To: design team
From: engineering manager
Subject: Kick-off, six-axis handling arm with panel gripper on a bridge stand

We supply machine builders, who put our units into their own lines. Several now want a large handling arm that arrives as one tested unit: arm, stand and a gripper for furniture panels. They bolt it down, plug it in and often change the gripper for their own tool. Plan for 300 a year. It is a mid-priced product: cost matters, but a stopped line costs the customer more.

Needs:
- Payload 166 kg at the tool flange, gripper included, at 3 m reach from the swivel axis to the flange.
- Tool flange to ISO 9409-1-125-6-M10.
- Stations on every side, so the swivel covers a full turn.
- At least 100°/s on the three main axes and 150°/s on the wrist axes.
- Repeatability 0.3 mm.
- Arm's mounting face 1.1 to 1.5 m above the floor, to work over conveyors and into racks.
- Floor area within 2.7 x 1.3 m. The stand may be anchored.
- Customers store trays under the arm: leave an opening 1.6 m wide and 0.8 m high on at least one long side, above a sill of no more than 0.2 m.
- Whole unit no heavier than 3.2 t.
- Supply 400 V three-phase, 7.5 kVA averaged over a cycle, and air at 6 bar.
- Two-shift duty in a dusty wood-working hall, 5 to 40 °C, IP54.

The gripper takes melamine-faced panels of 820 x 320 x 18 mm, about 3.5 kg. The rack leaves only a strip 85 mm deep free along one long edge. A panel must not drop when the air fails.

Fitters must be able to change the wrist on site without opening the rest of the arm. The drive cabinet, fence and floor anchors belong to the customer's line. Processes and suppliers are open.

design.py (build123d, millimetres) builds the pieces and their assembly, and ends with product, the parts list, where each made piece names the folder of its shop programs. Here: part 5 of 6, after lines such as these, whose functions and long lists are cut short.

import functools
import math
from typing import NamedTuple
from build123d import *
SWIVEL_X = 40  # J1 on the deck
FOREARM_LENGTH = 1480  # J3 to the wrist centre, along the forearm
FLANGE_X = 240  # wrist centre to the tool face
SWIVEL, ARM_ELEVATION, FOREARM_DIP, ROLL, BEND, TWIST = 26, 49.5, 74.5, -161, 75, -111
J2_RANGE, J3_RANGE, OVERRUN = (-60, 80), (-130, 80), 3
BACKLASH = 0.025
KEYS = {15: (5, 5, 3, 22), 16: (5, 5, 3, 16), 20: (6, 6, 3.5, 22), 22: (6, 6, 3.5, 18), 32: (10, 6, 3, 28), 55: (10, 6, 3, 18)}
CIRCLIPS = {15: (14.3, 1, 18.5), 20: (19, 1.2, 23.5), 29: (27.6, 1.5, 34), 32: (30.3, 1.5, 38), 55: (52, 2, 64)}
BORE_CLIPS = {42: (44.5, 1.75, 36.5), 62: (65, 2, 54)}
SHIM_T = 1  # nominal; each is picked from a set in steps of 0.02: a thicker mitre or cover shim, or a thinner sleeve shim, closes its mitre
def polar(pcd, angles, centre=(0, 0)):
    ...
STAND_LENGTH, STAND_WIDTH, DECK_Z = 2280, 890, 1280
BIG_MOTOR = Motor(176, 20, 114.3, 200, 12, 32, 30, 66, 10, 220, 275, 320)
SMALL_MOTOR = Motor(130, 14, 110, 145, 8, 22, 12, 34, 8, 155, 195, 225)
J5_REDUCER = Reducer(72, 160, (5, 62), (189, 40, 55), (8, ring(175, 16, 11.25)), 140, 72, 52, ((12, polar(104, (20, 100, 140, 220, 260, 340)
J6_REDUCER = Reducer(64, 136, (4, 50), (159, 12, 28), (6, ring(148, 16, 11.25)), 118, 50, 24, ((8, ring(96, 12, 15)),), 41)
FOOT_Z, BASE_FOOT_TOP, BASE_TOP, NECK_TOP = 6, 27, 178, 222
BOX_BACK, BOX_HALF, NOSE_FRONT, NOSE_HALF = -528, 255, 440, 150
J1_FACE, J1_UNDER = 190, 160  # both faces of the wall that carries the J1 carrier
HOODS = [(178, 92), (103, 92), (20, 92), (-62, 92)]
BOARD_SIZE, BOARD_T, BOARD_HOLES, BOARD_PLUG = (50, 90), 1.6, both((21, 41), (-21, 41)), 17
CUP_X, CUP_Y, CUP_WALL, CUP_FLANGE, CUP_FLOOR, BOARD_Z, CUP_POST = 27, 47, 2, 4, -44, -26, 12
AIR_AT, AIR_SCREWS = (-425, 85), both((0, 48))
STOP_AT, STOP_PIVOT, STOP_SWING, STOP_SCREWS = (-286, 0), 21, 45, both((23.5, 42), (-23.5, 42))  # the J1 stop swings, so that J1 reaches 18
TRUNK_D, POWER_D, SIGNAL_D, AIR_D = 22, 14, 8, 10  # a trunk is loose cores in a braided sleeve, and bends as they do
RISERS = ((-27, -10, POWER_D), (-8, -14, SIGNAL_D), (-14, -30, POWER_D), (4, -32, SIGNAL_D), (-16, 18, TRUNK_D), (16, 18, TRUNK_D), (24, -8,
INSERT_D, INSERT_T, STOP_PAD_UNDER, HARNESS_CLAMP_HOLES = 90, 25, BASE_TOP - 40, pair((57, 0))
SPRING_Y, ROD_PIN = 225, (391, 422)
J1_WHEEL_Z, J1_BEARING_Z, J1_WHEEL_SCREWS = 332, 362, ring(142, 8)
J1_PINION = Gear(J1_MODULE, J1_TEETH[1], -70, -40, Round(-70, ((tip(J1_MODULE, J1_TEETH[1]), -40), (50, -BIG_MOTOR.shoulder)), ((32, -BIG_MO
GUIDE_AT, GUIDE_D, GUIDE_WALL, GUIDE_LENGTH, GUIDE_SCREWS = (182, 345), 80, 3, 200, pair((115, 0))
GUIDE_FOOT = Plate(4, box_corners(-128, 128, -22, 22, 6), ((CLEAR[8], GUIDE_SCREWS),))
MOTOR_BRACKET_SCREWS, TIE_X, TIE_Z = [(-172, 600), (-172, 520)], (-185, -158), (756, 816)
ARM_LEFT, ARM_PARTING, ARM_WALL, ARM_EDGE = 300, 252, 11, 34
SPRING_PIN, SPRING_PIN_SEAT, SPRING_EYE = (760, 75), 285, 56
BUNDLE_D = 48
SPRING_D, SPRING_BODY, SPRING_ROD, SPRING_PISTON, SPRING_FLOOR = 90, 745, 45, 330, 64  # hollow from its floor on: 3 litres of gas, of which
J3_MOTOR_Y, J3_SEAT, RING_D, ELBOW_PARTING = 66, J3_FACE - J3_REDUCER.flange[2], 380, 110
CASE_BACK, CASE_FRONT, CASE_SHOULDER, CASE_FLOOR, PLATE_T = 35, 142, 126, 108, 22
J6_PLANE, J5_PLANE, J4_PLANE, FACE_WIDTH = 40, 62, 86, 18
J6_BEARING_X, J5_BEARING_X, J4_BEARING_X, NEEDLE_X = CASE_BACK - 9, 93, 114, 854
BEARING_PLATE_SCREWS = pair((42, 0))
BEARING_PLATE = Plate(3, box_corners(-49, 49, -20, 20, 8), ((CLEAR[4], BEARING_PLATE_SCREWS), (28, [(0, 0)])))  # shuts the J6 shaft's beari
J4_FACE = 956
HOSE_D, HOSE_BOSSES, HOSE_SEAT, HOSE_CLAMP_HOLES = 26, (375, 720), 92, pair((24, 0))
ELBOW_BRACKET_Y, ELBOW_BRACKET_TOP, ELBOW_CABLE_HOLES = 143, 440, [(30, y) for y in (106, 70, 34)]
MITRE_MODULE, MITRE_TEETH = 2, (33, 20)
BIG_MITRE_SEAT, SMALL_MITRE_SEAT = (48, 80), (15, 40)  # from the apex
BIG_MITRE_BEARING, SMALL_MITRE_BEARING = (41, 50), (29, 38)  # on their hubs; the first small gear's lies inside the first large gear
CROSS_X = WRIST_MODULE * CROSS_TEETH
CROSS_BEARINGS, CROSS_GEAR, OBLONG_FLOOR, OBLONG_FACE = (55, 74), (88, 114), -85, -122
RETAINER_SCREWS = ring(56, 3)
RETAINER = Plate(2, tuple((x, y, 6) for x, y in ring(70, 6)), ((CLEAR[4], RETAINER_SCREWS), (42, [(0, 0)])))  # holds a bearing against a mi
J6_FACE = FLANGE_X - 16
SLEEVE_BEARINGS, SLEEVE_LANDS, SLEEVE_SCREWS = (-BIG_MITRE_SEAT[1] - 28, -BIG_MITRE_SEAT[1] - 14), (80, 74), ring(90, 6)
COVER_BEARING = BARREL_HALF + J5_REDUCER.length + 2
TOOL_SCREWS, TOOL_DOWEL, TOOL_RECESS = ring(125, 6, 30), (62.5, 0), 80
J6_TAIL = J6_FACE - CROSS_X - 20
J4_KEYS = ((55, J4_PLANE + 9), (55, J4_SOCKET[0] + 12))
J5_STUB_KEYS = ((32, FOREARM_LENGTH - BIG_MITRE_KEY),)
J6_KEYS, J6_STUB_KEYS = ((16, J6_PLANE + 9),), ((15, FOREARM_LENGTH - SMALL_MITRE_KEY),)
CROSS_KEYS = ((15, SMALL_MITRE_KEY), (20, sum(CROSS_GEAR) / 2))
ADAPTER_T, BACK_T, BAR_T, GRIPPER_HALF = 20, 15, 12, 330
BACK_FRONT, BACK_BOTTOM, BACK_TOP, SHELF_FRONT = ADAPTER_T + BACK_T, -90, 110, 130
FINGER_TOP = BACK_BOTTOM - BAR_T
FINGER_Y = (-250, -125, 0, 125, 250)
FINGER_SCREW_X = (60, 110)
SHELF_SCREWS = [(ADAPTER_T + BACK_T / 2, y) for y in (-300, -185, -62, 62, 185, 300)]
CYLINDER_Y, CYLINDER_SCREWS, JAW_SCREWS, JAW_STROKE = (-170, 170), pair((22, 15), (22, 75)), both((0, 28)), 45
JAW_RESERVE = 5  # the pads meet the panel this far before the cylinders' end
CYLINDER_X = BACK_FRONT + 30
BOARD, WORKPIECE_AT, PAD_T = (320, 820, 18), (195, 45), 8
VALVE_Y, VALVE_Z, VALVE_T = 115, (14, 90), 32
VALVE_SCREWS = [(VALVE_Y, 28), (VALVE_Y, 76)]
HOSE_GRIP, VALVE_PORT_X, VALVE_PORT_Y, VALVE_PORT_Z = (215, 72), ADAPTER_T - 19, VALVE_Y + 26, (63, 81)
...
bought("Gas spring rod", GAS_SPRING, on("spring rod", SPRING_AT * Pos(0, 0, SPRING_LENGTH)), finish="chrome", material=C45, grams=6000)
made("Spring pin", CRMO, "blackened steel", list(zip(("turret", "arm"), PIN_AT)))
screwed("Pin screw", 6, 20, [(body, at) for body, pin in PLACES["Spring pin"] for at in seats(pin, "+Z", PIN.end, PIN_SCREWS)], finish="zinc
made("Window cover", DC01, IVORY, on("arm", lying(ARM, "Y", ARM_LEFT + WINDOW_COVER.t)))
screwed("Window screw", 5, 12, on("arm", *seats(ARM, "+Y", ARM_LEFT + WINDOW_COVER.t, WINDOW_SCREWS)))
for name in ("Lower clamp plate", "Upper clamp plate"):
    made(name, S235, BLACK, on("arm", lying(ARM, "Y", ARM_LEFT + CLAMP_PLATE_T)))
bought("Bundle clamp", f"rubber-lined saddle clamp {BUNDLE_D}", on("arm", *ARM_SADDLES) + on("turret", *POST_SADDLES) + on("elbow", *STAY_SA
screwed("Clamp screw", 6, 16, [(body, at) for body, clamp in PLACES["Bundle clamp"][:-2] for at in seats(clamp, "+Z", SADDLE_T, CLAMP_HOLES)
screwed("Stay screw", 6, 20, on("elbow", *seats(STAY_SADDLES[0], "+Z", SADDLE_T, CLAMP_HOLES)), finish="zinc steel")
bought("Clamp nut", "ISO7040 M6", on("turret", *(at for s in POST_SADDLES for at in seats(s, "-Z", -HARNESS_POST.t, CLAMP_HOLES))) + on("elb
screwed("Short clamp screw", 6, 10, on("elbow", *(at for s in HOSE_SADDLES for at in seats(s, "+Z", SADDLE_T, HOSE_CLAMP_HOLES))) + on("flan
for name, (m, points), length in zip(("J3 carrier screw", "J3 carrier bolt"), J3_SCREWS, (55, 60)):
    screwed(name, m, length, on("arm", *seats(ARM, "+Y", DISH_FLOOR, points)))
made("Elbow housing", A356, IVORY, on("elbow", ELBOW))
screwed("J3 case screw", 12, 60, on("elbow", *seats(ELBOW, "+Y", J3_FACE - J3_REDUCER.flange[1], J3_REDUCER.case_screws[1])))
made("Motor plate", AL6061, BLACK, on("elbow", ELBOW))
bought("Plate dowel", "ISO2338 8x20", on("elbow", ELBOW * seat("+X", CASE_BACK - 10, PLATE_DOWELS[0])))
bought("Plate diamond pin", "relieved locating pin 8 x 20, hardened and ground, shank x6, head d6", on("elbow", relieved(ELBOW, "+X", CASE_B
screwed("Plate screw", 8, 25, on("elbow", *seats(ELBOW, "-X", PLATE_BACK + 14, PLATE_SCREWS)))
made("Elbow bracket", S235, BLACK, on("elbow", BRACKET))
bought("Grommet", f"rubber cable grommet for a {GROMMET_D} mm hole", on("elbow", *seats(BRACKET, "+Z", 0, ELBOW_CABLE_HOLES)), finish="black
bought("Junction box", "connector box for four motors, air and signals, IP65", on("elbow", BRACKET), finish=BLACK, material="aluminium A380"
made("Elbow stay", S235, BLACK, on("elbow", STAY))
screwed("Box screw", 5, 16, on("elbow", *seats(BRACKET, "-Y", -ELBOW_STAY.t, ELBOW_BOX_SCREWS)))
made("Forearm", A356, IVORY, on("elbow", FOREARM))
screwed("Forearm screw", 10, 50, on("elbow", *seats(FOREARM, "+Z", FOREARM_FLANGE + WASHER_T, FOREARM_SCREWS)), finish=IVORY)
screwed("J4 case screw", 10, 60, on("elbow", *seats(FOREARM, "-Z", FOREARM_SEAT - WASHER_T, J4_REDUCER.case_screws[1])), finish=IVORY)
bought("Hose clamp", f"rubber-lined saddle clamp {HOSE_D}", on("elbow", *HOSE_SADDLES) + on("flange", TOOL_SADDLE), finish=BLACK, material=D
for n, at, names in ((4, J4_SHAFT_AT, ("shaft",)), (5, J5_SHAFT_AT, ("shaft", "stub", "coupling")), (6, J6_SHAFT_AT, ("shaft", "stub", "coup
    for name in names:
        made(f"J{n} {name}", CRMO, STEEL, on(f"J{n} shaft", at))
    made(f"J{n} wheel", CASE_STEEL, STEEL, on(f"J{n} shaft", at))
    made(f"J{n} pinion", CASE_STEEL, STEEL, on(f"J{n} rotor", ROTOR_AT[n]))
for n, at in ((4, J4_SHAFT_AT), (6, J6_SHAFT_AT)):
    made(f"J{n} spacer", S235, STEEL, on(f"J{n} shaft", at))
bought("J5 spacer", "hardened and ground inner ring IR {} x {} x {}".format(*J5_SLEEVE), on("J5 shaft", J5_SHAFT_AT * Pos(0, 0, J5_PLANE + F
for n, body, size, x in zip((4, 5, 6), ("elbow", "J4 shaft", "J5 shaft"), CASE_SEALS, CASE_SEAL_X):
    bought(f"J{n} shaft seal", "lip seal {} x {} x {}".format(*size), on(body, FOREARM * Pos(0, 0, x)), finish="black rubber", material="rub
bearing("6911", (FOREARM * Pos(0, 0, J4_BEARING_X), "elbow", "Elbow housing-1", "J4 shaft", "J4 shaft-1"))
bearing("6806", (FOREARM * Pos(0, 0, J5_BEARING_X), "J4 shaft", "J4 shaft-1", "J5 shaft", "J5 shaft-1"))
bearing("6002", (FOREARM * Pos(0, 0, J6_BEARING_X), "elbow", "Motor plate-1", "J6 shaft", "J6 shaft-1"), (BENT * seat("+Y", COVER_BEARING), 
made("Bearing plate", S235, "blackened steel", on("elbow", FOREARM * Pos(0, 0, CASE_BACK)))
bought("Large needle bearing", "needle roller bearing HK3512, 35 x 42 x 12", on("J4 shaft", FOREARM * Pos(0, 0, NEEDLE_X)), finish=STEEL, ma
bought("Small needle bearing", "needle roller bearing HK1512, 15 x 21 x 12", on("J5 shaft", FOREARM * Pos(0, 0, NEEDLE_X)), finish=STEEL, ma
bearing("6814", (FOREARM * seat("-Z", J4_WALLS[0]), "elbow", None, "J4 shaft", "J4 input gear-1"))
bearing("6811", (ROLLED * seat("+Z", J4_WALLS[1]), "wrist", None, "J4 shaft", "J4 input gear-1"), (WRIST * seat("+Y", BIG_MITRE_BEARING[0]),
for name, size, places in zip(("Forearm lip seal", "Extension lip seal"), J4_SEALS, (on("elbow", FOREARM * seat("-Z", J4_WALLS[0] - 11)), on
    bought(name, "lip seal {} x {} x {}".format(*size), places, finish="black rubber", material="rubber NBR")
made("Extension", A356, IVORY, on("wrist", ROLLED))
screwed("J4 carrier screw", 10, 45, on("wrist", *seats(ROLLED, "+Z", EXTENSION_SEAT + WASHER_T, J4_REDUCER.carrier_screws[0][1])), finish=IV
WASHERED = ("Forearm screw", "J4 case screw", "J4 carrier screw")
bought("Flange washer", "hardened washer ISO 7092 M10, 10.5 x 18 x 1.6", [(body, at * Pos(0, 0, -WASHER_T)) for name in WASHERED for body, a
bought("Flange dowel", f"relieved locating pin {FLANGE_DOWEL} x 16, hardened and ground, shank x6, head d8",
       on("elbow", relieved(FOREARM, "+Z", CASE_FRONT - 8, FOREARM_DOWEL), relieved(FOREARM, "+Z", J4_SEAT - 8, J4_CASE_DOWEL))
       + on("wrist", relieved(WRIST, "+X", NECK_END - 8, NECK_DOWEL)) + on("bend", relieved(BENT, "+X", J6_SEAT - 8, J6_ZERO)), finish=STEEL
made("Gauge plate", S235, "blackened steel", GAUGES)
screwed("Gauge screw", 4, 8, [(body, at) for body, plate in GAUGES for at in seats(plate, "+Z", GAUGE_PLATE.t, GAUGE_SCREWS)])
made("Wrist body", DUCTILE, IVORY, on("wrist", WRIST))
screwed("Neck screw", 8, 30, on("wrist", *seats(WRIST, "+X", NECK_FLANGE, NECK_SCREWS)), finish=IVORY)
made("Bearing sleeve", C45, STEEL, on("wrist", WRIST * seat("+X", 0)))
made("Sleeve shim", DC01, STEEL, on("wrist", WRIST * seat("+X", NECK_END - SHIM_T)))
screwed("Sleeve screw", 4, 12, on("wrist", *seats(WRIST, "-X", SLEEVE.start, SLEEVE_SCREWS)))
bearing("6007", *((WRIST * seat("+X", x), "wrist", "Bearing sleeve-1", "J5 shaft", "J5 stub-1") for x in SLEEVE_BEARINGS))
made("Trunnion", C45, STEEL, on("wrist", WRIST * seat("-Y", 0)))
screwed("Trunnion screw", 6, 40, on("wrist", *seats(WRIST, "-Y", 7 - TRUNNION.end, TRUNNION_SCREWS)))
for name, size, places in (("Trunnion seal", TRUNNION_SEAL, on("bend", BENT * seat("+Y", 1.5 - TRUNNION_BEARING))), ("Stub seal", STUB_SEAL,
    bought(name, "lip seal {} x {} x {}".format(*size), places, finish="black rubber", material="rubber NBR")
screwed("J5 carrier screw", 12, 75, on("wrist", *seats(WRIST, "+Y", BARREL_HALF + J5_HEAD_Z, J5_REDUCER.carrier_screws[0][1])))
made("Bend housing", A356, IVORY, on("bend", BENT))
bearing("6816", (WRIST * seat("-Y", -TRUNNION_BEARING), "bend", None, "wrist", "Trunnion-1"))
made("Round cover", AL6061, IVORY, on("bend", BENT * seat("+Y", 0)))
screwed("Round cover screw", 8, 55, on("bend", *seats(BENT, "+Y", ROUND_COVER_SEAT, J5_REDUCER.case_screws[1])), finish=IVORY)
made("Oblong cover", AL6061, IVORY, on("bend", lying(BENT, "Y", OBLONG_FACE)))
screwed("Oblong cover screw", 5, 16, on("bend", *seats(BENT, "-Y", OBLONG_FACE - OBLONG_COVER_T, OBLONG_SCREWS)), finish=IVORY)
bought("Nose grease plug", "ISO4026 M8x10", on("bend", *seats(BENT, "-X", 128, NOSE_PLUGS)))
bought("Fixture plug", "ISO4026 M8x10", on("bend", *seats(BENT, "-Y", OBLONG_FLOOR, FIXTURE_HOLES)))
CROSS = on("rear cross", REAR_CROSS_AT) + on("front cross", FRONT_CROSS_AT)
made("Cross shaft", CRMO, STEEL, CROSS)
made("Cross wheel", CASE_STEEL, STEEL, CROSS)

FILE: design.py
bearing("6204", *((at * Pos(0, 0, z), *housing, body, f"Cross shaft-{n}") for n, ((body, at), housing) in enumerate(zip(CROSS, (("wrist", "Trunnion-1"), ("bend", "Bend housing-1"))), 1) for z in CROSS_BEARINGS))
bearing("6906", (J6_MITRE_AT * Pos(0, 0, SMALL_MITRE_BEARING[0]), "J5 shaft", "Large mitre gear-1", "J6 shaft", "Small mitre gear-1"),
        (J6_INPUT_AT * Pos(0, 0, SMALL_MITRE_BEARING[0]), "bend", "Bend housing-1", "J6 input", "Small mitre gear-4"))
bearing("6901", (J6_INPUT_AT * Pos(0, 0, J6_TAIL), "flange", None, "J6 input", "J6 input gear-1"))
bought("Mitre shim", f"shim ring 30 x 35 x {SHIM_T}", [(body, at * Pos(0, 0, -SHIM_T)) for body, at in PLACES["Bearing 6906 inner"]], finish=STEEL, material="spring steel")
bought("Cover shim", f"shim ring 26 x 32 x {SHIM_T}", on("bend", BENT * seat("+Y", COVER_BEARING + 9)), finish=STEEL, material="spring steel")
made("Retainer", DC01, "blackened steel", on("wrist", WRIST * seat("-Y", -CROSS_GEAR[0])) + on("bend", BENT * seat("-Y", -CROSS_GEAR[0], (CROSS_X, 0)), BENT * seat("+X", NOSE_FLOOR)))
screwed("Retainer screw", 4, 10, [(body, at) for body, plate in PLACES["Retainer"] for at in seats(plate, "+Z", RETAINER.t, RETAINER_SCREWS)]
        + on("elbow", *seats(FOREARM, "+Z", CASE_BACK + BEARING_PLATE.t, BEARING_PLATE_SCREWS)))
for name, teeth, places in (("Large mitre gear", MITRE_TEETH[0], on("J5 shaft", J5_MITRE_AT) + on("J5 input", J5_INPUT_AT)), ("Small mitre gear", MITRE_TEETH[1], on("J6 shaft", J6_MITRE_AT) + CROSS + on("J6 input", J6_INPUT_AT))):
    bought(name, f"hardened mitre gear, module {MITRE_MODULE}, {teeth} teeth, ground and lapped in pairs to {2 * BACKLASH:g} backlash, with keyway, hub finished to order", places, finish=STEEL, material=CASE_STEEL)
screwed("J6 case screw", 6, 30, on("bend", *seats(BENT, "+X", J6_FACE - J6_REDUCER.flange[1], J6_REDUCER.case_screws[1])))
made("Tool flange", CRMO, "blackened steel", on("flange", FLANGE))
screwed("Flange screw", 8, 20, on("flange", *seats(FLANGE, "+Z", FLANGE_X - 9, J6_REDUCER.carrier_screws[0][1])))
# keys and circlips
KEYED = [("J4 shaft", J4_SHAFT_AT, J4_KEYS), ("J5 shaft", J5_SHAFT_AT, J5_STUB_KEYS), ("J6 shaft", J6_SHAFT_AT, J6_KEYS + J6_STUB_KEYS), *((*place, CROSS_KEYS) for place in CROSS)]
CLIPPED = {55: on("J4 shaft", J4_SHAFT_AT * seat("-Z", J4_PLANE)), 29: on("J5 shaft", J5_SHAFT_AT * seat("-Z", J5_PLANE)), 20: [(body, at * seat("+Z", CROSS_GEAR[1])) for body, at in CROSS],
           32: [(body, at * seat("-Z", BIG_MITRE_SEAT[0])) for body, at in PLACES["Large mitre gear"]],
           15: [(body, at * seat("-Z", SMALL_MITRE_SEAT[0])) for body, at in PLACES["Small mitre gear"]] + on("J6 shaft", J6_SHAFT_AT * seat("-Z", J6_BEARING_X)),
           42: on("J4 shaft", J4_SHAFT_AT * seat("-Z", J5_BEARING_X)), 62: on("wrist", WRIST * seat("+X", -BIG_MITRE_SEAT[1]))}
for d, places in CLIPPED.items():
    bought(f"Circlip {d}", f"circlip DIN {472 if d in BORE_CLIPS else 471} {d} x {(CIRCLIPS | BORE_CLIPS)[d][1]}", places, finish="blackened steel", material="spring steel", flexible=True)
for d in sorted({size for _, _, keys in KEYED for size, _ in keys}):
    bought(f"Key {d}", "parallel key DIN 6885 A {0} x {1} x {3}".format(*KEYS[d]), [(body, at * Pos(0, 0, z)) for body, at, keys in KEYED for size, z in keys if size == d], finish=STEEL, material=C45)
# motors and reducers
for size, motor, axes, title, grams in (("Large", BIG_MOTOR, (1, 2, 3), "AC servo motor 5.5 kW 400 V, 35 N m at 1500 rpm", (19000, 7000, 4500, 500)),
                                        ("Small", SMALL_MOTOR, (4, 5, 6), "AC servo motor 2.5 kW 400 V, 12 N m at 2000 rpm", (8000, 2800, 1800, 400))):
    title += ", 4000 rpm at most, with thermal protector, 24 V spring brake, 17-bit absolute encoder and plugs"
    cases = [(MOTOR_BODY[n], MOTOR_AT[n]) for n in axes]
    bought(f"{size} motor stator", title, cases, finish=BLACK, material=S235, grams=grams[0])
    bought(f"{size} motor rotor", title, [(f"J{n} rotor", ROTOR_AT[n]) for n in axes], finish=STEEL, material=C45, grams=grams[1], threads=threads(rotor_cuts(motor)))
    bought(f"{size} motor brake", title, cases, finish=BLACK, material=S235, grams=grams[2])
    bought(f"{size} motor encoder", title, cases, finish="black plastic", material="PBT-GF30", grams=grams[3])
    bought(f"{size} motor O-ring", "ORING {}x{}".format(*motor_seal(motor)), [(body, at * Pos(0, 0, 0.39 * motor_seal(motor)[1])) for body, at in cases], material="rubber NBR")
    screwed(f"{size} motor screw", motor.screw, motor.flange + (20 if motor is BIG_MOTOR else 11), [(body, p) for body, at in cases for p in seats(at, "+Z", motor.flange, motor_screws(motor))])
bought("Large end washer", "shaft end washer 44 x 10.5 x 4", on("J1 rotor", ROTOR_AT[1] * seat("-Z", J1_PINION.z0)), finish=STEEL, material=C45)
screwed("Large end screw", 10, 25, on("J1 rotor", ROTOR_AT[1] * seat("-Z", J1_PINION.z0 - 4)) + [(f"J{n} rotor", ROTOR_AT[n] * seat("-Z", INPUT_HEAD_Z)) for n in (2, 3)])
bought("Small end washer", "shaft end washer 30 x 8.4 x 3", [(f"J{n} rotor", ROTOR_AT[n] * seat("-Z", -SMALL_MOTOR.tip - 1)) for n in (4, 5, 6)], finish=STEEL, material=C45)
screwed("Small end screw", 8, 20, [(body, at * Pos(0, 0, 3)) for body, at in PLACES["Small end washer"]])
INPUTS = {1: ("J1 input", J1_INPUT_AT), 2: ("J2 rotor", ROTOR_AT[2]), 3: ("J3 rotor", ROTOR_AT[3]), 4: ("J4 shaft", J4_SHAFT_AT), 5: ("J5 input", J5_INPUT_AT), 6: ("J6 input", J6_INPUT_AT)}
for n, (reducer, title, case, carrier, grams) in REDUCERS.items():
    bore, cord, z = reducer_seal(reducer)
    bought(f"J{n} reducer case", title, [case], finish=IVORY if n in (1, 4) else "blackened steel", material=DUCTILE, grams=grams[0], threads=threads(case_cuts(reducer)))
    bought(f"J{n} reducer carrier", title, [carrier], finish=IVORY if n == 4 else STEEL, material=CRMO, grams=grams[1], threads=threads(carrier_cuts(reducer)))
    bought(f"J{n} input gear", title, [INPUTS[n]], finish=STEEL, material=CASE_STEEL, grams=grams[2], threads=threads(J1_INPUT_CUTS * (n == 1)))
    bought(f"J{n} O-ring", f"ORING {bore:g}x{cord}", [(case[0], case[1] * Pos(0, 0, z))], material="rubber NBR")
    bought(f"J{n} face ring", "ORING {}x{}".format(*carrier_seal(reducer)), [(carrier[0], carrier[1] * Pos(0, 0, 0.39 * carrier_seal(reducer)[1]))], material="rubber NBR")
# gripper
made("Adapter", AL6061, "black anodised aluminium", on("flange", TOOL * seat("+X", 0)))
bought("Tool dowel", "ISO2338 10x20", on("flange", TOOL * seat("+X", -9, TOOL_DOWEL)))
made("Back plate", AL6061, ALLOY, on("flange", lying(TOOL, "X", ADAPTER_T)))
screwed("Tool screw", 10, 50, on("flange", *seats(TOOL, "+X", BACK_FRONT, TOOL_SCREWS)))
made("Shelf", AL6061, ALLOY, on("flange", lying(TOOL, "Z", FINGER_TOP)))
screwed("Shelf screw", 6, 25, on("flange", *seats(TOOL, "-Z", FINGER_TOP, SHELF_SCREWS)), finish="zinc steel")
made("Finger", AL6061, ALLOY, on("flange", *(TOOL * Pos(0, y, FINGER_TOP - BAR_T) for y in FINGER_Y)))
screwed("Finger screw", 8, 20, on("flange", *seats(TOOL, "-Z", FINGER_TOP - BAR_T, [(x, y) for x in FINGER_SCREW_X for y in FINGER_Y])), finish="zinc steel")
made("End gusset", AL6061, ALLOY, on("flange", lying(TOOL, "Y", GRIPPER_HALF + GUSSET.t), lying(TOOL, "Y", -GRIPPER_HALF)))
screwed("Gusset screw", 5, 20, on("flange", *seats(TOOL, "+Y", GRIPPER_HALF + GUSSET.t, GUSSET_SCREWS), *seats(TOOL, "-Y", -GRIPPER_HALF - GUSSET.t, GUSSET_SCREWS)), finish="zinc steel")
CYLINDER = f"flat pneumatic cylinder, bore 40, stroke {JAW_STROKE + JAW_RESERVE}, 10 bar at most, with a floating rod plate and reed switches"
bought("Jaw cylinder", CYLINDER, on("flange", *(TOOL * Pos(0, y) for y in CYLINDER_Y)), finish=ALLOY, material=AL6061, grams=1700, threads=threads(CYLINDER_CUTS))
bought("Cylinder slide", CYLINDER, on("jaw", *(TOOL * Pos(0, y) for y in CYLINDER_Y)), finish="chrome", material=C45, grams=800, threads=threads(SLIDE_CUTS))
screwed("Cylinder screw", 8, 30, on("flange", *seats(TOOL, "-X", ADAPTER_T, CYLINDER_HOLES)), finish="zinc steel")
made("Jaw", AL6061, ALLOY, on("jaw", lying(TOOL, "Z", JAW_UNDER)))
screwed("Jaw screw", 8, 20, on("jaw", *seats(TOOL, "-Z", JAW_UNDER, JAW.holes[0][1])), finish="zinc steel")
JAW_GUIDE = "linear ball guide size 20, rail 160 long with one narrow carriage, 200 N m"
bought("Jaw rail", JAW_GUIDE, on("flange", *RAILS), finish=STEEL, material=BEARING_STEEL, grams=350)
bought("Jaw carriage", JAW_GUIDE, on("jaw", *RAILS), finish=STEEL, material=BEARING_STEEL, grams=300, threads=threads(CARRIAGE_CUTS))
screwed("Rail screw", 5, 20, on("flange", *seats(TOOL, "+X", BACK_FRONT + RAIL_SIZE[1] - RAIL_SINK, RAIL_HOLES)))
made("Jaw angle", AL6061, ALLOY, on("jaw", *RAILS))
screwed("Carriage screw", 5, 18, on("jaw", *(at for rail in RAILS for at in seats(rail, "+X", CARRIAGE_FACE + JAW_ANGLE[2], CARRIAGE_SCREWS))), finish="zinc steel")
screwed("Angle screw", 8, 25, on("jaw", *seats(TOOL, "-Z", JAW_UNDER, JAW.holes[1][1])), finish="zinc steel")
made("Pad", "rubber NR", "#d9a51c rubber", on("jaw", *(TOOL * Pos(0, y, JAW_UNDER - PAD_T) for y in FINGER_Y)))
bought("Jaw valve", "5/2 solenoid valve 24 V 2 W on its manifold, with a regulator set to 3 bar and pilot check valves", on("flange", TOOL), finish=BLACK, material=AL6061, grams=300)
screwed("Valve screw", 5, 45, on("flange", *seats(TOOL, "-X", ADAPTER_T - VALVE_T, VALVE_SCREWS)), finish="zinc steel")
bought("Workpiece", "melamine-faced furniture panel {} x {} x {}".format(*BOARD), on("flange", TOOL * Pos(*WORKPIECE_AT, FINGER_TOP)), finish="white paint", material="MDF", prop=True)


def copies(name, shape):
    return [place * shape for _, place in PLACES[name]]


def screws(name):
    return copies(name, (hex_bolt if PIECES[name]["bought"].startswith("ISO4017") else cap_screw)(*SCREW_SIZES[name]))


# ================================================================ order of assembly
def named(name, *numbers):
    return [f"{name}-{n}" for n in numbers or range(1, len(PLACES[name]) + 1)]


def place_of(copy):
    name, _, number = copy.rpartition("-")
    return PLACES[name][int(number) - 1][1]


def put(items, direction=None, travel=0, **more):
    return [{"put": items, **({"from": list(direction), "travel": travel} if direction else {}), **more}]


def slid(name, *numbers, side="+Z", travel=None):
    """Steps that bring copies in along their own axis; those that come the same way share a step."""
    by_way = {}
    for copy in named(name, *numbers):
        by_way.setdefault(tuple(round(v, 6) for v in way(place_of(copy), side)), []).append(copy)
    return [step for direction, items in by_way.items() for step in put(items, direction, travel or SCREW_SIZES[name][1] + 2)]


def singly(name, *numbers, travel=None):
    """A step for each copy, where they come in from all sides of what they hold."""
    return [step for n in numbers or range(1, len(PLACES[name]) + 1) for step in slid(name, n, travel=travel)]


def group(name, *steps):
    return [{"group": name, "steps": [step for some in steps for step in some]}]


def keyed(d, n, outward=None):
    """A key dropped in its seat; inside the gear case it comes along the shaft first."""
    copy = f"Key {d}-{n}"
    lift = way(place_of(copy), "+X") * 8
    return [{"put": [copy], "path": [list(lift), list(outward)]}] if outward else put([copy], lift.normalized(), 12)


def rings(size, *numbers):
    return [copy for n in numbers or (1,) for part in ("outer", "inner") for copy in named(f"Bearing {size} {part}", n)]


def reducer_steps(n, with_input=True):
    return put([f"J{n} reducer case-1", f"J{n} reducer carrier-1"] + [f"J{n} input gear-1"] * with_input) + slid(f"J{n} O-ring", side="-Z" if n == 5 else "+Z", travel=110) + slid(f"J{n} face ring", side="-Z", travel=30)

def motor_steps(n):
    """Pinion or input gear on the shaft, then the motor on its seat."""
    size, k = ("Large", n) if n < 4 else ("Small", n - 3)
    washer = slid(f"{size} end washer", k, travel=70) if n not in (2, 3) else []
    steps = group(f"J{n} motor", put([f"{size} motor {part}-{k}" for part in ("stator", "rotor", "brake", "encoder")]), slid(f"{size} motor O-ring", k, side="-Z", travel=80),
                  slid(f"J{n} input gear" if n in (2, 3) else f"J{n} pinion", side="-Z", travel=45), washer, slid(f"{size} end screw", k, travel=160))
    return steps + put([f"@J{n} motor"], way(MOTOR_AT[n]), 230) + slid(f"{size} motor screw", *range(4 * k - 3, 4 * k + 1))


def buffers(*bars):
    """The buffers are glued to their stop bars."""
    return [step for k, (bar, _) in enumerate(BUFFERS, 1) if bar in bars for step in slid("Buffer", k, side="+Y", travel=50)]


def stop_steps(n):
    return slid("Stop bar", n, travel=30) + slid("Stop bar screw", *range(3 * n - 2, 3 * n + 1), travel=80)


def plugged(piece):
    owners = [name for name, places in GREASE_PLUGS.items() for _ in places]
    return slid("Grease plug", *(n for n, owner in enumerate(owners, 1) if owner == piece), travel=15)


def washered(name):
    count = len(PLACES[name])
    first = count * WASHERED.index(name) + 1
    return singly("Flange washer", *range(first, first + count), travel=20) + singly(name)


def small_mitre_steps(n, k, shaft):
    """Mitre gear n takes shim and bearing k on its hub, and goes onto its shaft."""
    at = PLACES["Small mitre gear"][n - 1][1]
    return [*shaft, *group(f"mitre gear {n}", put([f"Small mitre gear-{n}"]), slid("Mitre shim", k, travel=20), put(rings("6906", k), way(at), 20)), *put([f"@mitre gear {n}"], way(at, "-Z"), 35), *slid("Circlip 15", n, travel=12)]


def cross_steps(n):
    at = CROSS[n - 1][1]
    shaft = group(f"cross shaft {n}", put([f"Cross shaft-{n}"]), put(rings("6204", 2 * n - 1), way(at, "-Z"), 70), put(rings("6204", 2 * n), way(at), 50), keyed(15, n + 1),
                  slid("Small mitre gear", n + 1, side="-Z", travel=35), slid("Circlip 15", n + 1, travel=12), keyed(20, n))
    return [*shaft, *put([f"@cross shaft {n}"], way(at), 130), *slid("Retainer", n, travel=45), *slid("Retainer screw", *range(3 * n - 2, 3 * n + 1), travel=50), *slid("Cross wheel", n, travel=40), *slid("Circlip 20", n, travel=14)]


# Every reducer and gear room is greased through its plugs; the splines and their needle bearings are packed for life.
UP, AHEAD, REAR, LEFT = WAYS["+Z"], way(ELBOW, "+X"), way(ELBOW, "-X"), way(ARM, "+Y")
STAND_STEPS = [
    *group("bed", put(["Floor plate-1"]), put(["Tie beam-1"], UP, 50)), *put(["@bed"]),
    *group("stand", put(named("Foot")), put(named("Post"), UP, 50), put(named("Foot rib") + named("Short rib"), UP, 50), put(named("Rung", 1, 3, 5), WAYS["+X"], 150), put(named("Rung", 2, 4, 6), WAYS["-X"], 150),
           put(named("Beam"), UP, 150), put(named("Rung", 7, 8), UP, 150), put(named("Corner gusset", 1, 4), WAYS["+Y"], 40), put(named("Corner gusset", 2, 3), WAYS["-Y"], 40), put(["Deck-1"], UP, 50)),
    *put(["@stand"], UP, 200), *slid("Jack bolt"), *singly("Foot bolt"), *slid("Base dowel", travel=30), *slid("Diamond pin", travel=30), *slid("Base seal", travel=30)]
SWIVEL_STEPS = group(
    "swivel", put(["Base-1"]), slid("Drain plug", travel=25), slid("Earth terminal", travel=180), slid("Earth screw", travel=180), slid("Cable tube", travel=80), slid("Tube bush", side="-Z", travel=180),
    put(["Harness insert-1"], -UP, 150), slid("Harness clamp", travel=150), slid("Harness clamp screw", travel=160),
    group("stop", put(["Stop block-1"]), put(["Stop lever-1"], UP, 50), slid("Stop pin", travel=80), slid("Stop set screw", travel=20)), put(["@stop"], UP, 50), slid("Stop block screw"),
    group("turret", put(["Turret-1"]), slid("Tapped stop bar", travel=30), slid("J2 stop screw"), buffers(0, 1), plugged("Turret"), slid("Harness insert", 2, travel=40), slid("J1 lip seal", side="-Z", travel=110),
          group("J1 reducer", reducer_steps(1, False),
                group("centre gear", put(["J1 input gear-1"]), put(rings("6824", 2), -UP, 20), slid("J1 wheel", travel=60), slid("J1 wheel screw"), put(rings("6824"), UP, 20)), put(["@centre gear"], UP, 100)),
          put(["@J1 reducer"], -UP, 100), slid("J1 case screw"), put(["Dog dowel-1"], -UP, 20), put(["Stop dog-1"], -UP, 30), slid("Dog screw")),
    put(["@turret"], UP, 240), slid("J1 carrier screw", travel=240), motor_steps(1))
WRIST_STEPS = group(
    "wrist", put(["Wrist body-1"]), plugged("Wrist body"),
    group("wrist shafts", put(["Bearing sleeve-1"]), put(["Stub seal-1"], AHEAD, 60), put(rings("6007", 1), AHEAD, 50), put(rings("6007", 2), AHEAD, 50), slid("Circlip 62", travel=12), put(["J5 stub-1"], REAR, 170), keyed(32, 1, AHEAD * 50),
          slid("Large mitre gear", 1, side="-Z", travel=45), slid("Circlip 32", 1, travel=30), put(["J5 coupling-1"], REAR, 40),
          group("J6 stub", small_mitre_steps(1, 1, put(["J6 stub-1"]) + keyed(15, 1)), put(["J6 coupling-1"], REAR, 40)), put(["@J6 stub"], AHEAD, 620), put(["Sleeve shim-1"], AHEAD, 200)),
    put(["@wrist shafts"], REAR, 200), slid("Sleeve screw"), put(["Bend housing-1"], way(BENT, "+X"), 260),
    group("J5 input", put(["J5 input gear-1"]), put(rings("6002", 2), way(BENT, "+Y"), 15), group("J5 mitre gear", put(["Large mitre gear-2"]), put(rings("6811", 2), way(BENT, "+Y"), 45)),
          put(["@J5 mitre gear"], way(BENT, "-Y"), 45), slid("Circlip 32", 2, travel=30)), put(["@J5 input"], way(BENT, "+Y"), 100),
    group("J5 reducer", reducer_steps(5, False)), put(["@J5 reducer"], way(BENT, "+Y"), 100), slid("J5 carrier screw"),
    group("round cover", put(["Round cover-1"]), plugged("Round cover"), slid("Cover shim", side="-Z", travel=50)), put(["@round cover"], way(BENT, "+Y"), 50), slid("Round cover screw"),
    slid("Fixture plug", travel=55), slid("Trunnion seal", side="-Z", travel=70),
    group("trunnion", put(["Trunnion-1"]), put(rings("6816"), way(BENT, "+Y"), 40)), put(["@trunnion"], way(BENT, "-Y"), 85), slid("Trunnion screw"), cross_steps(1), cross_steps(2),
    slid("Oblong cover", travel=20), slid("Oblong cover screw"), plugged("Oblong cover"), slid("Nose grease plug", side="-Z", travel=90),
    group("J6 input", small_mitre_steps(4, 2, put(["J6 input gear-1"])), put(rings("6901"), way(BENT, "+X"), 12)), put(["@J6 input"], way(BENT, "+X"), 100), slid("Retainer", 3, travel=70), slid("Retainer screw", 7, 8, 9, travel=70),
    slid("Flange dowel", 4, travel=12), group("J6 reducer", reducer_steps(6, False)), put(["@J6 reducer"], way(BENT, "+X"), 100), slid("J6 case screw"), slid("Tool flange", travel=20), slid("Flange screw"))
ELBOW_STEPS = group(
    "upper arm", put(["Elbow housing-1"]), stop_steps(1), stop_steps(2), buffers(2, 3), plugged("Elbow housing"), put(rings("6911"), AHEAD, 40), put(["J4 shaft seal-1"], AHEAD, 30), slid("Flange dowel", 1, travel=12),
    put(["Forearm-1"], AHEAD, 30), washered("Forearm screw"), plugged("Forearm"), slid("Flange dowel", 2, travel=12),
    group("J4 shaft", put(["J4 shaft-1"]), slid("Large needle bearing", travel=20), keyed(55, 2),
          group("J5 shaft", put(["J5 shaft-1"]), slid("Small needle bearing", travel=55), put(rings("6806"), REAR, 50)), put(["@J5 shaft"], REAR, 830), slid("Circlip 42", travel=40)),
    put(["@J4 shaft"], AHEAD, 840), put(["J4 spacer-1"], REAR, 100), keyed(55, 1, REAR * 90), put(["J4 wheel-1"], REAR, 90), slid("Circlip 55", travel=70),
    put(["J5 shaft seal-1"], REAR, 70), put(["J5 spacer-1"], REAR, 70), put(["J5 wheel-1"], REAR, 70), slid("Circlip 29", travel=50), put(["J6 shaft seal-1"], REAR, 40), put(["Forearm lip seal-1"], AHEAD, 70),
    group("J4 reducer", reducer_steps(4), put(rings("6814"), REAR, 30), put(rings("6811"), AHEAD, 30)), put(["@J4 reducer"], AHEAD, 80), washered("J4 case screw"),
    group("extension", put(["Extension-1"]), put(["Extension lip seal-1"], REAR, 40), plugged("Extension"), slid("Flange dowel", 3, travel=12)), put(["@extension"], AHEAD, 45), washered("J4 carrier screw"),
    slid("Plate dowel", side="-Z", travel=25), slid("Plate diamond pin", travel=25),
    group("motor plate", put(["Motor plate-1"]),
          group("J6 shaft", put(["J6 shaft-1"]), keyed(16, 1), put(["J6 wheel-1"], REAR, 50), put(["J6 spacer-1"], REAR, 30), put(["Bearing plate-1"], REAR, 30), put(rings("6002"), REAR, 20), slid("Circlip 15", 5, travel=12)),
          put(["@J6 shaft"], AHEAD, 20), slid("Retainer screw", 10, 11, travel=40)),
    put(["@motor plate"], REAR, 880), slid("Plate screw"), motor_steps(6), motor_steps(5), motor_steps(4),
    WRIST_STEPS, put(["@wrist"], AHEAD, 440), singly("Neck screw"), slid("Gauge plate", travel=10), slid("Gauge screw"),
    group("J3 reducer", reducer_steps(3, False)), put(["@J3 reducer"], LEFT, 80), slid("J3 case screw"))
ROBOT_STEPS = group(
    "robot", put(["Lower arm-1"]), put(["Gas spring cylinder-1", "Gas spring rod-1"], way(SPRING_AT), 1000), slid("Spring pin", 2, travel=140), slid("Pin screw", 4, 5, 6), plugged("Lower arm"), stop_steps(3),
    group("J2 reducer", reducer_steps(2, False)), put(["@J2 reducer"], -LEFT, 110), slid("J2 case screw"),
    SWIVEL_STEPS, put(["@swivel"], -LEFT, 480, aside={"Gas spring rod-1": list(way(SPRING_AT) * -120)}), slid("J2 carrier screw"), motor_steps(2), slid("Spring pin", 1, travel=135), slid("Pin screw", 1, 2, 3),
    ELBOW_STEPS, put(["@upper arm"], -LEFT, 60), slid("J3 carrier screw"), slid("J3 carrier bolt"), motor_steps(3))
DRESS_STEPS = [
    *put(["@robot"], UP, 60), *slid("Base washer", travel=20), *singly("Base bolt"), *singly("Eye bolt", travel=35),
    *put(["Panel gasket-1"], way(BASE, "-X"), 20), *put(["Connector panel-1"], way(BASE, "-X"), 45), *slid("Panel screw"), *slid("Wing screw"),
    *slid("Panel socket", travel=30), *slid("Socket screw"), *slid("Plug hood", travel=30),
    *group("battery", put(["Battery cup-1"]), slid("Battery gland", travel=12), slid("Gland nut", travel=55), slid("Battery board", travel=45), slid("Board screw", travel=45), slid("Battery gasket", travel=10)),
    *put(["@battery"], way(BATTERY), 80), *slid("Battery cover", travel=10), *slid("Battery cover screw"),
    *slid("Name plate", travel=10), *slid("Name plate screw"), *slid("Air block", travel=20), *slid("Air block screw"), *slid("Small post", travel=12),
    *group("guide", put(["Guide foot-1"]), put(["Guide tube-1"], UP, 20), slid("Guide bush", side="-Z", travel=40)), *put(["@guide"], LEFT, 120), *slid("Cable guard", travel=20), *slid("Harness post", travel=20), *put(["Plug bracket-1"], LEFT, 20), *put(["Motor bracket-1"], -LEFT, 20),
    *group("junction box", put(["Elbow bracket-1"]), slid("Grommet", side="-Z", travel=15), put(["Junction box-1"], way(BRACKET, "+Y"), 20), slid("Elbow stay", travel=20), slid("Box screw")), *put(["@junction box"], way(ELBOW, "+Z"), 200), *singly("Bracket screw"),
    *put(named("Cable tie"), in_place="tied"),
    *put(["Window cover-1", "Lower clamp plate-1", "Upper clamp plate-1"], LEFT, 20), *slid("Window screw"), *slid("Bundle clamp", travel=30), *slid("Clamp screw"), *slid("Stay screw"), *slid("Clamp nut", travel=15),
    *slid("Hose clamp", 1, 2, travel=30), *slid("Short clamp screw", 1, 2, 3, 4)]
GRIPPER_STEPS = [
    *slid("Tool dowel", travel=20), *slid("Adapter", travel=25),
    *group("back plate", put(["Back plate-1"]), slid("Jaw valve", side="-X", travel=20), slid("Valve screw"), slid("Hose clamp", 3, travel=30), slid("Short clamp screw", 5, 6),
           *(put([f"Jaw rail-{n}", f"Jaw carriage-{n}"], way(TOOL, "+X"), 20) for n in (1, 2)), slid("Rail screw", 3, 6, travel=30),
           put(named("Rail screw", 1, 2, 4, 5), way(TOOL, "+X"), 30, aside={carriage: list(way(TOOL) * 64) for carriage in named("Jaw carriage")})),
    *put(["@back plate"], way(TOOL, "+X"), 40), *slid("Tool screw"),
    *group("jaw", put(["Jaw-1"]), slid("Pad", side="-Z", travel=15), *(put([f"Jaw cylinder-{n}", f"Cylinder slide-{n}"], way(TOOL), 20) for n in (1, 2)), slid("Jaw screw"), slid("Jaw angle", travel=20), slid("Angle screw")),
    *put(["@jaw"], way(TOOL, "+X"), 20), *slid("Carriage screw"), *singly("Cylinder screw"), *slid("Shelf", side="-Z", travel=20), *slid("Shelf screw"), *slid("Finger", side="-Z", travel=20), *slid("Finger screw"),
    *put(["End gusset-1"], way(TOOL, "+Y"), 20), *put(["End gusset-2"], way(TOOL, "-Y"), 20), *slid("Gusset screw"), *slid("Workpiece", side="+X", travel=100)]


# ================================================================ joints and drives
def hinge(name, parent, body, at, limits=None, **more):
    return {"name": name, "type": "hinge", "on": parent, "moves": body, "at": list(at.position), "axis": list(way(at)), **({"range": limits} if limits else {}), **more}


def about(pose, low, high):
    return [low - pose, high - pose]


def geared(follower, driver, ratio, *between, **more):
    return {"follows": follower, "drive": driver, "ratio": ratio, "between": list(between), **more}


def reduced(follower, n, axis_at):
    """A reducer's input follows its axis."""
    sign = round(way(INPUTS[n][1]).dot(way(axis_at)))
    return geared(follower, f"J{n}", sign * REDUCERS[n][0].ratio, f"J{n} input gear-1", f"J{n} reducer carrier-1", unit=True)

AXIS_AT = {1: TURRET * seat("+Z", J1_FACE + 60), 2: ARM * seat("+Y", 0), 3: ELBOW * seat("+Y", J3_SEAT), 4: FOREARM * Pos(0, 0, J4_FACE - 40), 5: WRIST * seat("+Y", 0), 6: FLANGE * Pos(0, 0, J6_FACE - 30)}
JOINTS = [
    hinge("J1", "frame", "turret", AXIS_AT[1], about(SWIVEL, -180, 180)),
    hinge("J2", "turret", "arm", AXIS_AT[2], about(90 - ARM_ELEVATION, *J2_RANGE)),
    hinge("J3", "arm", "elbow", AXIS_AT[3], about(ARM_ELEVATION + FOREARM_DIP - 90, *J3_RANGE)),
    hinge("J4", "elbow", "wrist", AXIS_AT[4], about(ROLL, -360, 360)),
    hinge("J5", "wrist", "bend", AXIS_AT[5], about(BEND, -135, 135)),
    hinge("J6", "bend", "flange", AXIS_AT[6], about(TWIST, -360, 360)),
    # without a panel the jaw closes JAW_RESERVE further, to the cylinders' end
    {"name": "jaw", "type": "slide", "on": "flange", "moves": "jaw", "at": list((TOOL * Pos(CYLINDER_X, 0, CYLINDER_BOTTOM)).position), "axis": list(way(TOOL)), "range": [0, JAW_STROKE]},
    hinge("spring swing", "arm", "spring cylinder", ARM * seat("+Y", SPRING_Y, SPRING_PIN)),
    {"name": "spring stroke", "type": "slide", "on": "spring cylinder", "moves": "spring rod", "at": list((SPRING_AT * Pos(0, 0, SPRING_BODY - 10)).position), "axis": list(way(SPRING_AT))},
    hinge("stop lever", "frame", "stop lever", STOP * seat("+X", 0, (0, STOP_PIVOT)), [-2 * STOP_SWING, 0], holds_by="load"),
    *(hinge(f"J{n} rotor", "arm" if n == 2 else MOTOR_BODY[n], f"J{n} rotor", MOTOR_AT[n] * Pos(0, 0, 15)) for n in MOTOR_AT),
    hinge("J1 input", "turret", "J1 input", J1_INPUT_AT * Pos(0, 0, J1_BEARING_Z + 8)),
    hinge("J4 shaft", "elbow", "J4 shaft", J4_SHAFT_AT * Pos(0, 0, J4_BEARING_X + 6)),
    hinge("J5 shaft", "wrist", "J5 shaft", J5_SHAFT_AT * Pos(0, 0, FOREARM_LENGTH + SLEEVE_BEARINGS[1])),
    hinge("J6 shaft", "elbow", "J6 shaft", J6_SHAFT_AT * Pos(0, 0, J6_BEARING_X + 4)),
    hinge("J5 input", "bend", "J5 input", J5_INPUT_AT * Pos(0, 0, COVER_BEARING + 4)),
    hinge("rear cross", "bend", "rear cross", REAR_CROSS_AT * Pos(0, 0, CROSS_BEARINGS[1])),
    hinge("front cross", "bend", "front cross", FRONT_CROSS_AT * Pos(0, 0, CROSS_BEARINGS[1])),
    hinge("J6 input", "bend", "J6 input", J6_INPUT_AT * Pos(0, 0, SMALL_MITRE_BEARING[0] + 4))]
# The wrist is a differential: the J5 shaft also turns with J4, and the J6 shaft with J4 and J5, and the controller turns their motors to match.
COUPLES = [
    *(reduced(follower, n, AXIS_AT[n]) for n, follower in enumerate(("J1 input", "J2 rotor", "J3 rotor", "J4 shaft", "J5 input", "J6 input"), 1)),
    geared("J5 shaft", "J5 input", -J5_MITRE_RATIO * (J5_REDUCER.ratio + 1) / J5_REDUCER.ratio, "Large mitre gear-1", "Large mitre gear-2"),
    geared("front cross", "J6 input", FRONT_MITRE_RATIO, "Small mitre gear-3", "Small mitre gear-4"),
    geared("rear cross", "front cross", CROSS_RATIO, "Cross wheel-1", "Cross wheel-2"),
    geared("J6 shaft", "rear cross", -J6_MITRE_RATIO, "Small mitre gear-1", "Small mitre gear-2"),
    *(geared(f"J{n} rotor", "J1 input" if n == 1 else f"J{n} shaft", ratio, f"J{n} pinion-1", f"J{n} wheel-1") for n, ratio in ROTOR_RATIO.items())]
# N m at the joint, rated and peak, and degrees a second: the motor's 35 or 12 N m (three times that at the peak) through the gearing at 75 to 80%, within what the reducer allows.
# J5 and J6 are rated at the wrist's allowed static load, a fifth over their reducers' life rating and half their peak.
# At full reach with 166 kg, weight asks 4,400 N m of J3 and 10,400 of J2; folded up and empty, it asks 2,300 of J2 at 80 degrees forward.
# The peaks leave both 7,700 N m or more for speeding up. With the rated load the controller holds J3 to 6 rad/s2, or 3,650 N m of tilt on the J4 reducer's main bearing.
RATINGS = {1: (3100, 7800, 110), 2: (5600, 16800, 110), 3: (4900, 12250, 115), 4: (950, 2450, 175), 5: (950, 1960, 170), 6: (490, 1030, 260)}
DRIVES = [{"joint": f"J{n}", "by": [f"{'Large' if n < 4 else 'Small'} motor {part}-{(n - 1) % 3 + 1}" for part in ("stator", "rotor")], "rated": rated, "peak": peak, "speed": speed, "brake": True, **({"with": f"J{n - 1}"} if n > 4 else {})}
          for n, (rated, peak, speed) in RATINGS.items()] + [{"joint": "jaw", "by": ["Jaw cylinder-1", "Cylinder slide-1"], "rated": 750, "peak": 750, "speed": 200}]


def joined(kind, *pairs):
    return [[a, b, kind] for a, b in pairs]


JOINS = [
    # fillet welds, MAG
    *joined("weld", ("Tie beam-1", "Floor plate-1"), ("Guide tube-1", "Guide foot-1"), *zip(named("Post"), named("Foot")), *((post, "Deck-1") for post in named("Post") + named("Beam")),
            *((rib, f"{name}-{k // each + 1}") for kind, each in (("Foot rib", 2), ("Short rib", 1)) for k, rib in enumerate(named(kind)) for name in ("Post", "Foot")),
            *((rung, f"Post-{n + 2 * (k % 2)}") for k, rung in enumerate(named("Rung")[:6]) for n in (1, 2)), *((rung, beam) for rung in named("Rung", 7, 8) for beam in named("Beam")),
            *((f"Beam-{k}", f"Post-{k + n}") for k in (1, 2) for n in (0, 2)), *((f"Corner gusset-{k}", other) for k, post, beam in ((1, 3, 1), (2, 4, 2), (3, 2, 2), (4, 1, 1)) for other in (f"Post-{post}", f"Beam-{beam}"))),
    *joined("press", *((pin, "Deck-1") for pin in ("Base dowel-1", "Diamond pin-1")), *((pin, "Elbow housing-1") for pin in ("Plate dowel-1", "Plate diamond pin-1")), ("Tool dowel-1", "Tool flange-1"),
            ("Dog dowel-1", "Turret-1"), *zip(named("Flange dowel"), ("Elbow housing-1", "Forearm-1", "Extension-1", "Bend housing-1")), ("Cable tube-1", "Base-1"),
            ("J1 lip seal-1", "Turret-1"), ("Forearm lip seal-1", "Forearm-1"), ("Extension lip seal-1", "Extension-1"), ("Large needle bearing-1", "J4 shaft-1"), ("Small needle bearing-1", "J5 shaft-1"), *PRESSED_RINGS),
    *joined("press", ("J4 shaft seal-1", "Elbow housing-1"), ("J5 shaft seal-1", "J4 shaft-1"), ("J6 shaft seal-1", "J5 shaft-1"), ("Trunnion seal-1", "Bend housing-1"), ("Stub seal-1", "Bearing sleeve-1")),
    # retaining compound, which also seals the J5 spacer's bore
    *joined("glue", ("J5 coupling-1", "J5 stub-1"), ("J6 coupling-1", "J6 stub-1"), ("J5 spacer-1", "J5 shaft-1")),
    *joined("press", *((bush, "Elbow bracket-1") for bush in named("Grommet")), *((bush, "Guide tube-1") for bush in named("Guide bush")), ("Tube bush-1", "Cable tube-1"), ("Harness insert-2", "Turret-1")),
    *joined("clamp", ("Harness insert-1", "Harness clamp-1")), *joined("tie", ("Cable tie-1", "Motor bracket-1")),
    *joined("glue", *((pad, "Jaw-1") for pad in named("Pad")), *((buffer, BAR_NAMES[bar]) for buffer, (bar, _) in zip(named("Buffer"), BUFFERS)), ("Base seal-1", "Deck-1"))]


# ================================================================ cables
# Supply: the cabinet (400 V three-phase, 7.5 kVA over a cycle, 30 kVA while the arm speeds up) is left out; its four cables plug into the base panel.
#   400 V motor rails, one servo drive each, which trips on overload: J1 to J3 25 A (75 A peak, 4 mm2), J4 to J6 9 A (27 A peak, 1.5 mm2).
#   The windings give 1.4 and 1.33 N m an ampere; at top speed, 3,700 rpm on J2 and J3 and 3,400 on J5, they induce 313 and 274 V.
#   24 V 6 A brake rail: two cores in each motor's power lead; the brakes close without it.
#   5 V 1 A encoder rail with six serial pairs; the battery board holds the turn counts from a 3.6 V cell when it is off.
#   24 V 1 A tool rail for the jaw valve and the cylinders' reed switches; air at 6 bar from the white hose to the inlet block, by the blue tube to the valve, and at 3 bar to the cylinders.
#   Stop buttons and gate switches, on two channels in the cabinet, open the motor contactors and the brake rail. The valve's check valves keep the jaw shut.
# Sockets 1 to 3 each carry two motors, on six 100 A contacts, and their brakes: J1 and J2; J3 and J4; J5 and J6. The last four go through the rear bundle to the junction box.
# Socket 4 carries the six encoders, the battery board and the tool signals; those for the upper arm go with the air through the front bundle.
# The junction box feeds each upper motor by a power and an encoder lead, and the gripper by the hose along the forearm. Every power lead has an earth core, which bonds its motor and link;
# a lead from socket 1 bonds the base. The two air tubes along the base are spare lines, plugged at their post.
RUBBER, WRAP = "black rubber", "#c9cacf plastic"


def via(body, frame, *points):
    return [(body, (frame * Pos(p)).position) for p in points]


def cable(d, finish, *stretches):
    """A smooth run through the points."""
    points = [point for stretch in stretches for point in stretch]
    steps = [(b - a).normalized() for (_, a), (_, b) in zip(points, points[1:])]
    return {"d": d, "finish": finish, "through": [[body, list(at), list((a + b).normalized())] for (body, at), a, b in zip(points, steps[:1] + steps, steps + steps[-1:])]}


def through(body, clamp, d, sense=1):
    """Straight through a saddle clamp."""
    return via(body, clamp, (0, -14 * sense, d / 2), (0, 14 * sense, d / 2))


def plug(n, which):
    """Into a motor's power (0) or encoder (1) plug."""
    motor = BIG_MOTOR if n < 4 else SMALL_MOTOR
    end = motor_plugs(motor)[which]
    return via(MOTOR_BODY[n], MOTOR_AT[n], end + Vector(0, 0, 8 * plug_way(motor)), end)


def riser(start, k):
    """From the connector box through the lower insert, under the drum and up the cable tube, where it twists as J1 turns, to the turret's insert."""
    x, y, _ = RISERS[k]
    low, high = (via(body, at, (x, y, -4), (x, y, INSERT_T + 4)) for body, at in INSERTS)
    return via("frame", BASE, *start) + low + via("frame", BASE, (-160, y, 62 - x), (x - 45, y, 68 - x / 2), (x, y, 145), (x, y, 180)) + high


def socket(n, z=0):
    y, middle = HOODS[n - 1]
    return (BOX_BACK + 8, y, middle + z), (BOX_BACK + 30, y, middle + z)


def supply(n):
    """From a plug over the deck's edge and down to the floor."""
    y, z, k = -HOODS[n - 1][0], BASE.position.Z + HOODS[n - 1][1] - HOOD_GLAND[1], 27 * (n - 2.5)
    x = SWIVEL_X - PANEL_OUT + HOOD_GLAND[2]
    return cable(24 if n < 3 else 18, RUBBER, via("frame", WORLD, (x, y, z), (x + 15, y, z), (x + 150 + 1.2 * k, y - 70, z - 5), (880 + k, -370, DECK_Z + 62), (850 + k, -485, DECK_Z - 10), (825 + k, -495, 1054), (775 + k, -495, 731),
                                                  (715 + k, -500, 471), (570 + k, -540, 190), (300, -640 - k, 16), (0, -660 - k, 13), (-500, -660 - k, 13)))


def turret_lead(n, which, *rest):
    """Out of the cable tube, round the back of the web and through the tie on the motor bracket."""
    k = 2 * n - 2 + which
    (x, y, d), lane = RISERS[k], 12 * k
    return cable(d, RUBBER, riser(socket(1 + 3 * which, 16 * (2 * n - 3)), k),
                 via("turret", TURRET, (x - 55, y + 12, 485 + lane), (-190, 40, 430 + lane), (-295 - lane, 40, 440), (-365 - lane, -40, 490), (-366 - lane, -90, 610), (-352 - lane, -90, 710 + lane),
                     (-270, -90, 762 + lane), (TIE_X[1] - 10, -90, 768 + lane), *rest), plug(n, which))


def elbow_lead(n, which, *points):
    return cable((POWER_D - 2 * (n > 3), SIGNAL_D)[which], RUBBER, via("elbow", BRACKET * BOX_GLANDS[n][which], (0, 0, BOX_GLAND), (0, 0, BOX_GLAND + 8)), via("elbow", ELBOW, *points), plug(n, which))


def tie(run, place, d, width):
    """A band round a run of cable, at the point that lies nearest to a place."""
    body, at, along = min(run["through"], key=lambda passed: (Vector(passed[1]) - place.position).length)
    return {"d": d, "finish": RUBBER, "through": [[body, list(Vector(at) + Vector(along) * side * width / 2), along] for side in (-1, 1)]}


def box_front(n):
    """Through a hole in the bracket's foot to the junction box."""
    return via("elbow", BRACKET, *((*ELBOW_CABLE_HOLES[n], z) for z in (-10, ELBOW_BOX[1][0] + 4)))


CLEAR_Y = ARM_LEFT + 34
REAR_TIES, FRONT_STRAP = ((440, CLEAR_Y, 56), (690, CLEAR_Y, 62)), (-24, 344, 232)
REAR_BUNDLE = (through("turret", POST_SADDLES[1], BUNDLE_D) + via("turret", TURRET, (-150, 290, 520), (-30, 345, 560), (109, 350, 565)) + via("arm", ARM, (-124, 350, 10), (30, 345, -1), (188, CLEAR_Y, 15))
               + through("arm", ARM_SADDLES[0], BUNDLE_D, -1) + via("arm", ARM, *REAR_TIES) + through("arm", ARM_SADDLES[2], BUNDLE_D, -1)
               + via("arm", ARM, (1043, CLEAR_Y + 34, -20), (1178, CLEAR_Y + 76, -36)) + via("elbow", ELBOW, (42, 385, 150)) + through("elbow", STAY_SADDLES[0], BUNDLE_D) + via("elbow", ELBOW, (42, 272, 365)))
FRONT_BUNDLE = (via("turret", TURRET, (18, 22, 475), (-8, 72, 535), (-100, 150, 530), (-148, 210, 478), (-130, 260, 454))
                + through("turret", POST_SADDLES[0], BUNDLE_D) + via("turret", GUIDE, *((x, 0, GUIDE_FOOT.t + GUIDE_D / 2) for x in (-GUIDE_LENGTH / 2, GUIDE_LENGTH / 2))) + via("turret", TURRET, (415, 385, 450))
                + via("arm", ARM, (-14, 440, -205), (170, 392, -130)) + through("arm", ARM_SADDLES[1], BUNDLE_D, -1) + via("arm", ARM, (490, 372, 5), (616, 388, 85), (725, 352, 118))
                + through("arm", ARM_SADDLES[3], BUNDLE_D, -1) + via("arm", ARM, (1030, CLEAR_Y, 175), (1160, CLEAR_Y + 6, 135)) + via("elbow", ELBOW, (-48, 356, 150), FRONT_STRAP)
                + through("elbow", STAY_SADDLES[1], BUNDLE_D, -1) + via("elbow", ELBOW, (-17, 272, 365)))
FRONT_RUN = (FRONT_BUNDLE  # the signal trunk and the air tube share one sheath here
             + via("elbow", ELBOW, (8, 218, 446), (90, 150, 496), (190, 100, 512), (245, 84, 472), (208, 78, 418)) + box_front(1))
BUNDLES = [cable(BUNDLE_D, WRAP, REAR_BUNDLE), cable(BUNDLE_D, WRAP, FRONT_BUNDLE)]
VALVE_X, SPARE_TIE = ADAPTER_T - VALVE_T / 2, Vector(-60, -308, BASE_FOOT_TOP + 60)
# Between its clamps the hose is 2.2 m long: a turn round the flange, which unwinds as J4 and J6 come to zero, and a loop over the wrist. Both axes at their ends take 1.65 m.
HOSE_TURN = ((-72, 128, 5), (-52, 106, -42), (-35, 98, -88), (-31, 98, -133), (-31, 98, -178), (-31, 98, -223), (-31, 99, -268), (-32, 106, -312), (-30, 124, -355))  # x, radius and angle
TOOL_RUN = (box_front(0)[::-1] + via("elbow", ELBOW, (250, 15, 350)) + [point for clamp in HOSE_SADDLES for point in through("elbow", clamp, HOSE_D, -1)]
            + via("elbow", ELBOW, (850, -50, 348), (960, -70, 338), (1170, -35, 318), (1300, -35, 325))
            + via("bend", TOOL, *((x, *polar(2 * r, [angle])[0]) for x, r, angle in HOSE_TURN), (-34, 112, -110), (-24, 160, -195), (-20, 255, -215), (-35, 355, -150), (-40, 395, -40))
            + via("flange", TOOL, (-18, 335, 52)) + through("flange", TOOL_SADDLE, HOSE_D))
CABLES = [
    *(supply(n) for n in (1, 2, 3, 4)),
    turret_lead(1, 0, (-90, -170, 790), (-45, -268, 725)), turret_lead(1, 1, (-70, -170, 830), (-14, -255, 800)),
    turret_lead(2, 0, (-40, -160, 820), (108, -375, 790), (183, -395, 720)), turret_lead(2, 1, (-40, -150, 840), (110, -420, 790), (200, -480, 690)),
    *(cable(d, RUBBER, riser(socket(n), 4), via("turret", TURRET, (-70, 45, 505), (-205, 60, 498), (-246, 119, 461)), REAR_BUNDLE,  # socket 3's cores join socket 2's sleeve
            via("elbow", ELBOW, (62, 228, 425), (108, 184, 474), (180, 144, 494), (232, 122, 462), (200, 114, 417)), box_front(2)) for n, d in ((2, TRUNK_D), (3, POWER_D))),
    cable(TRUNK_D, RUBBER, riser(socket(4), 5), FRONT_RUN),
    *BUNDLES, *(tie(BUNDLES[0], ARM * Pos(p), BUNDLE_D + 3, 8) for p in REAR_TIES), tie(BUNDLES[1], ELBOW * Pos(FRONT_STRAP), BUNDLE_D + 5, 28),
    cable(AIR_D, "blue plastic", riser(((AIR_AT[0], -BOX_HALF, AIR_AT[1]), (AIR_AT[0], 30 - BOX_HALF, AIR_AT[1]), (-385, -60, 68)), 6), FRONT_RUN),
    cable(5, RUBBER, via("frame", BATTERY, *((BOARD_PLUG, 0, z) for z in (BOARD_Z - 2, CUP_FLOOR - 20, CUP_FLOOR - 36))),
          via("frame", BASE, (BOX_BACK + 108, -125, 115), (BOX_BACK + 80, -75, 134), (BOX_BACK + 30, HOODS[3][0], 126), (BOX_BACK + 8, HOODS[3][0], 126))),
    cable(5, "#7fb52a plastic", via("frame", EARTH, EARTH_LEAD, Vector(EARTH_LEAD) - Vector(15, 0, 0)), via("frame", BASE, (BOX_BACK + 35, HOODS[0][0], 126), (BOX_BACK + 8, HOODS[0][0], 126))),
    cable(AIR_D, "white plastic", via("frame", AIR, AIR_INLET, Vector(AIR_INLET) - Vector(25, 0, 0)),
          via("frame", WORLD, (780, 245, DECK_Z + 30), (950, 50, DECK_Z + 8), (975, -250, DECK_Z + 14), (955, -420, DECK_Z + 30), (930, -485, DECK_Z - 25), (895, -495, 1054), (845, -495, 731), (785, -500, 471), (650, -555, 170),
              (340, -705, 10), (0, -725, 6), (-500, -725, 6))),
    *(cable(AIR_D, "white plastic", via("frame", AIR, port, Vector(port) + Vector(20, 0, 0)), via("frame", BASE, (-255, -268, BASE_FOOT_TOP + hole), *(SPARE_TIE + Vector(x, 0, side * AIR_D / 2) for x in (-10, 10)),
                                                                                                         (70, -335, BASE_FOOT_TOP + hole)), via("frame", SMALL_POSTS[0], (12, 30, hole), (0, 4, hole), (0, -4, hole)))
      for port, hole, side in zip(AIR_PORTS, (45, 75), (-1, 1))),
    cable(2 * AIR_D + 2, RUBBER, via("frame", BASE, *(SPARE_TIE + Vector(x, 0, 0) for x in (-3, 3)))),
    elbow_lead(4, 0, (-95, 125, 410), (-68, 155, 385), (-18, 162, 350), (-32, 158, 311)), elbow_lead(4, 1, (-112, 105, 405), (-114, 158, 355), (-104, 174, 304), (-121, 161, 279)),
    elbow_lead(5, 0, (12, -52, 385)), elbow_lead(5, 1, (-45, -38, 385), (-90, -50, 376)),
    elbow_lead(6, 0, (50, -110, 420), (5, -180, 300), (-12, -135, 190)), elbow_lead(6, 1, (20, -110, 410), (-30, -165, 290), (-75, -110, 190)),
    elbow_lead(3, 0, (-60, -120, 430), (-100, -235, 240), (-112, -239, 50)), elbow_lead(3, 1, (-45, -140, 440), (-90, -310, 240), (-102, -324, 40)),
    cable(HOSE_D, RUBBER, TOOL_RUN),
    *(cable(d, finish, TOOL_RUN, via("flange", TOOL, (VALVE_PORT_X, VALVE_PORT_Y + 6, z), (VALVE_PORT_X, VALVE_PORT_Y, z))) for d, finish, z in zip((8, 6), ("blue plastic", RUBBER), VALVE_PORT_Z)),
    *(cable(6, "white plastic", via("flange", TOOL, (VALVE_X + dx, VALVE_Y + math.copysign(10, y), VALVE_Z[1]), (VALVE_X + dx, VALVE_Y + math.copysign(10, y), VALVE_Z[1] + 10), (VALVE_X + dx + 8, (VALVE_Y + y) / 2 + 10, BACK_TOP + 22),
                                    (40, y + 25 + 2 * dx, BACK_TOP + 34), (CYLINDER_X + 2 * dx, y + 2 * dx, BACK_TOP + 4), (CYLINDER_X + 2 * dx, y + 2 * dx, BACK_TOP - 6))) for y in CYLINDER_Y for dx in (-7, 7))]
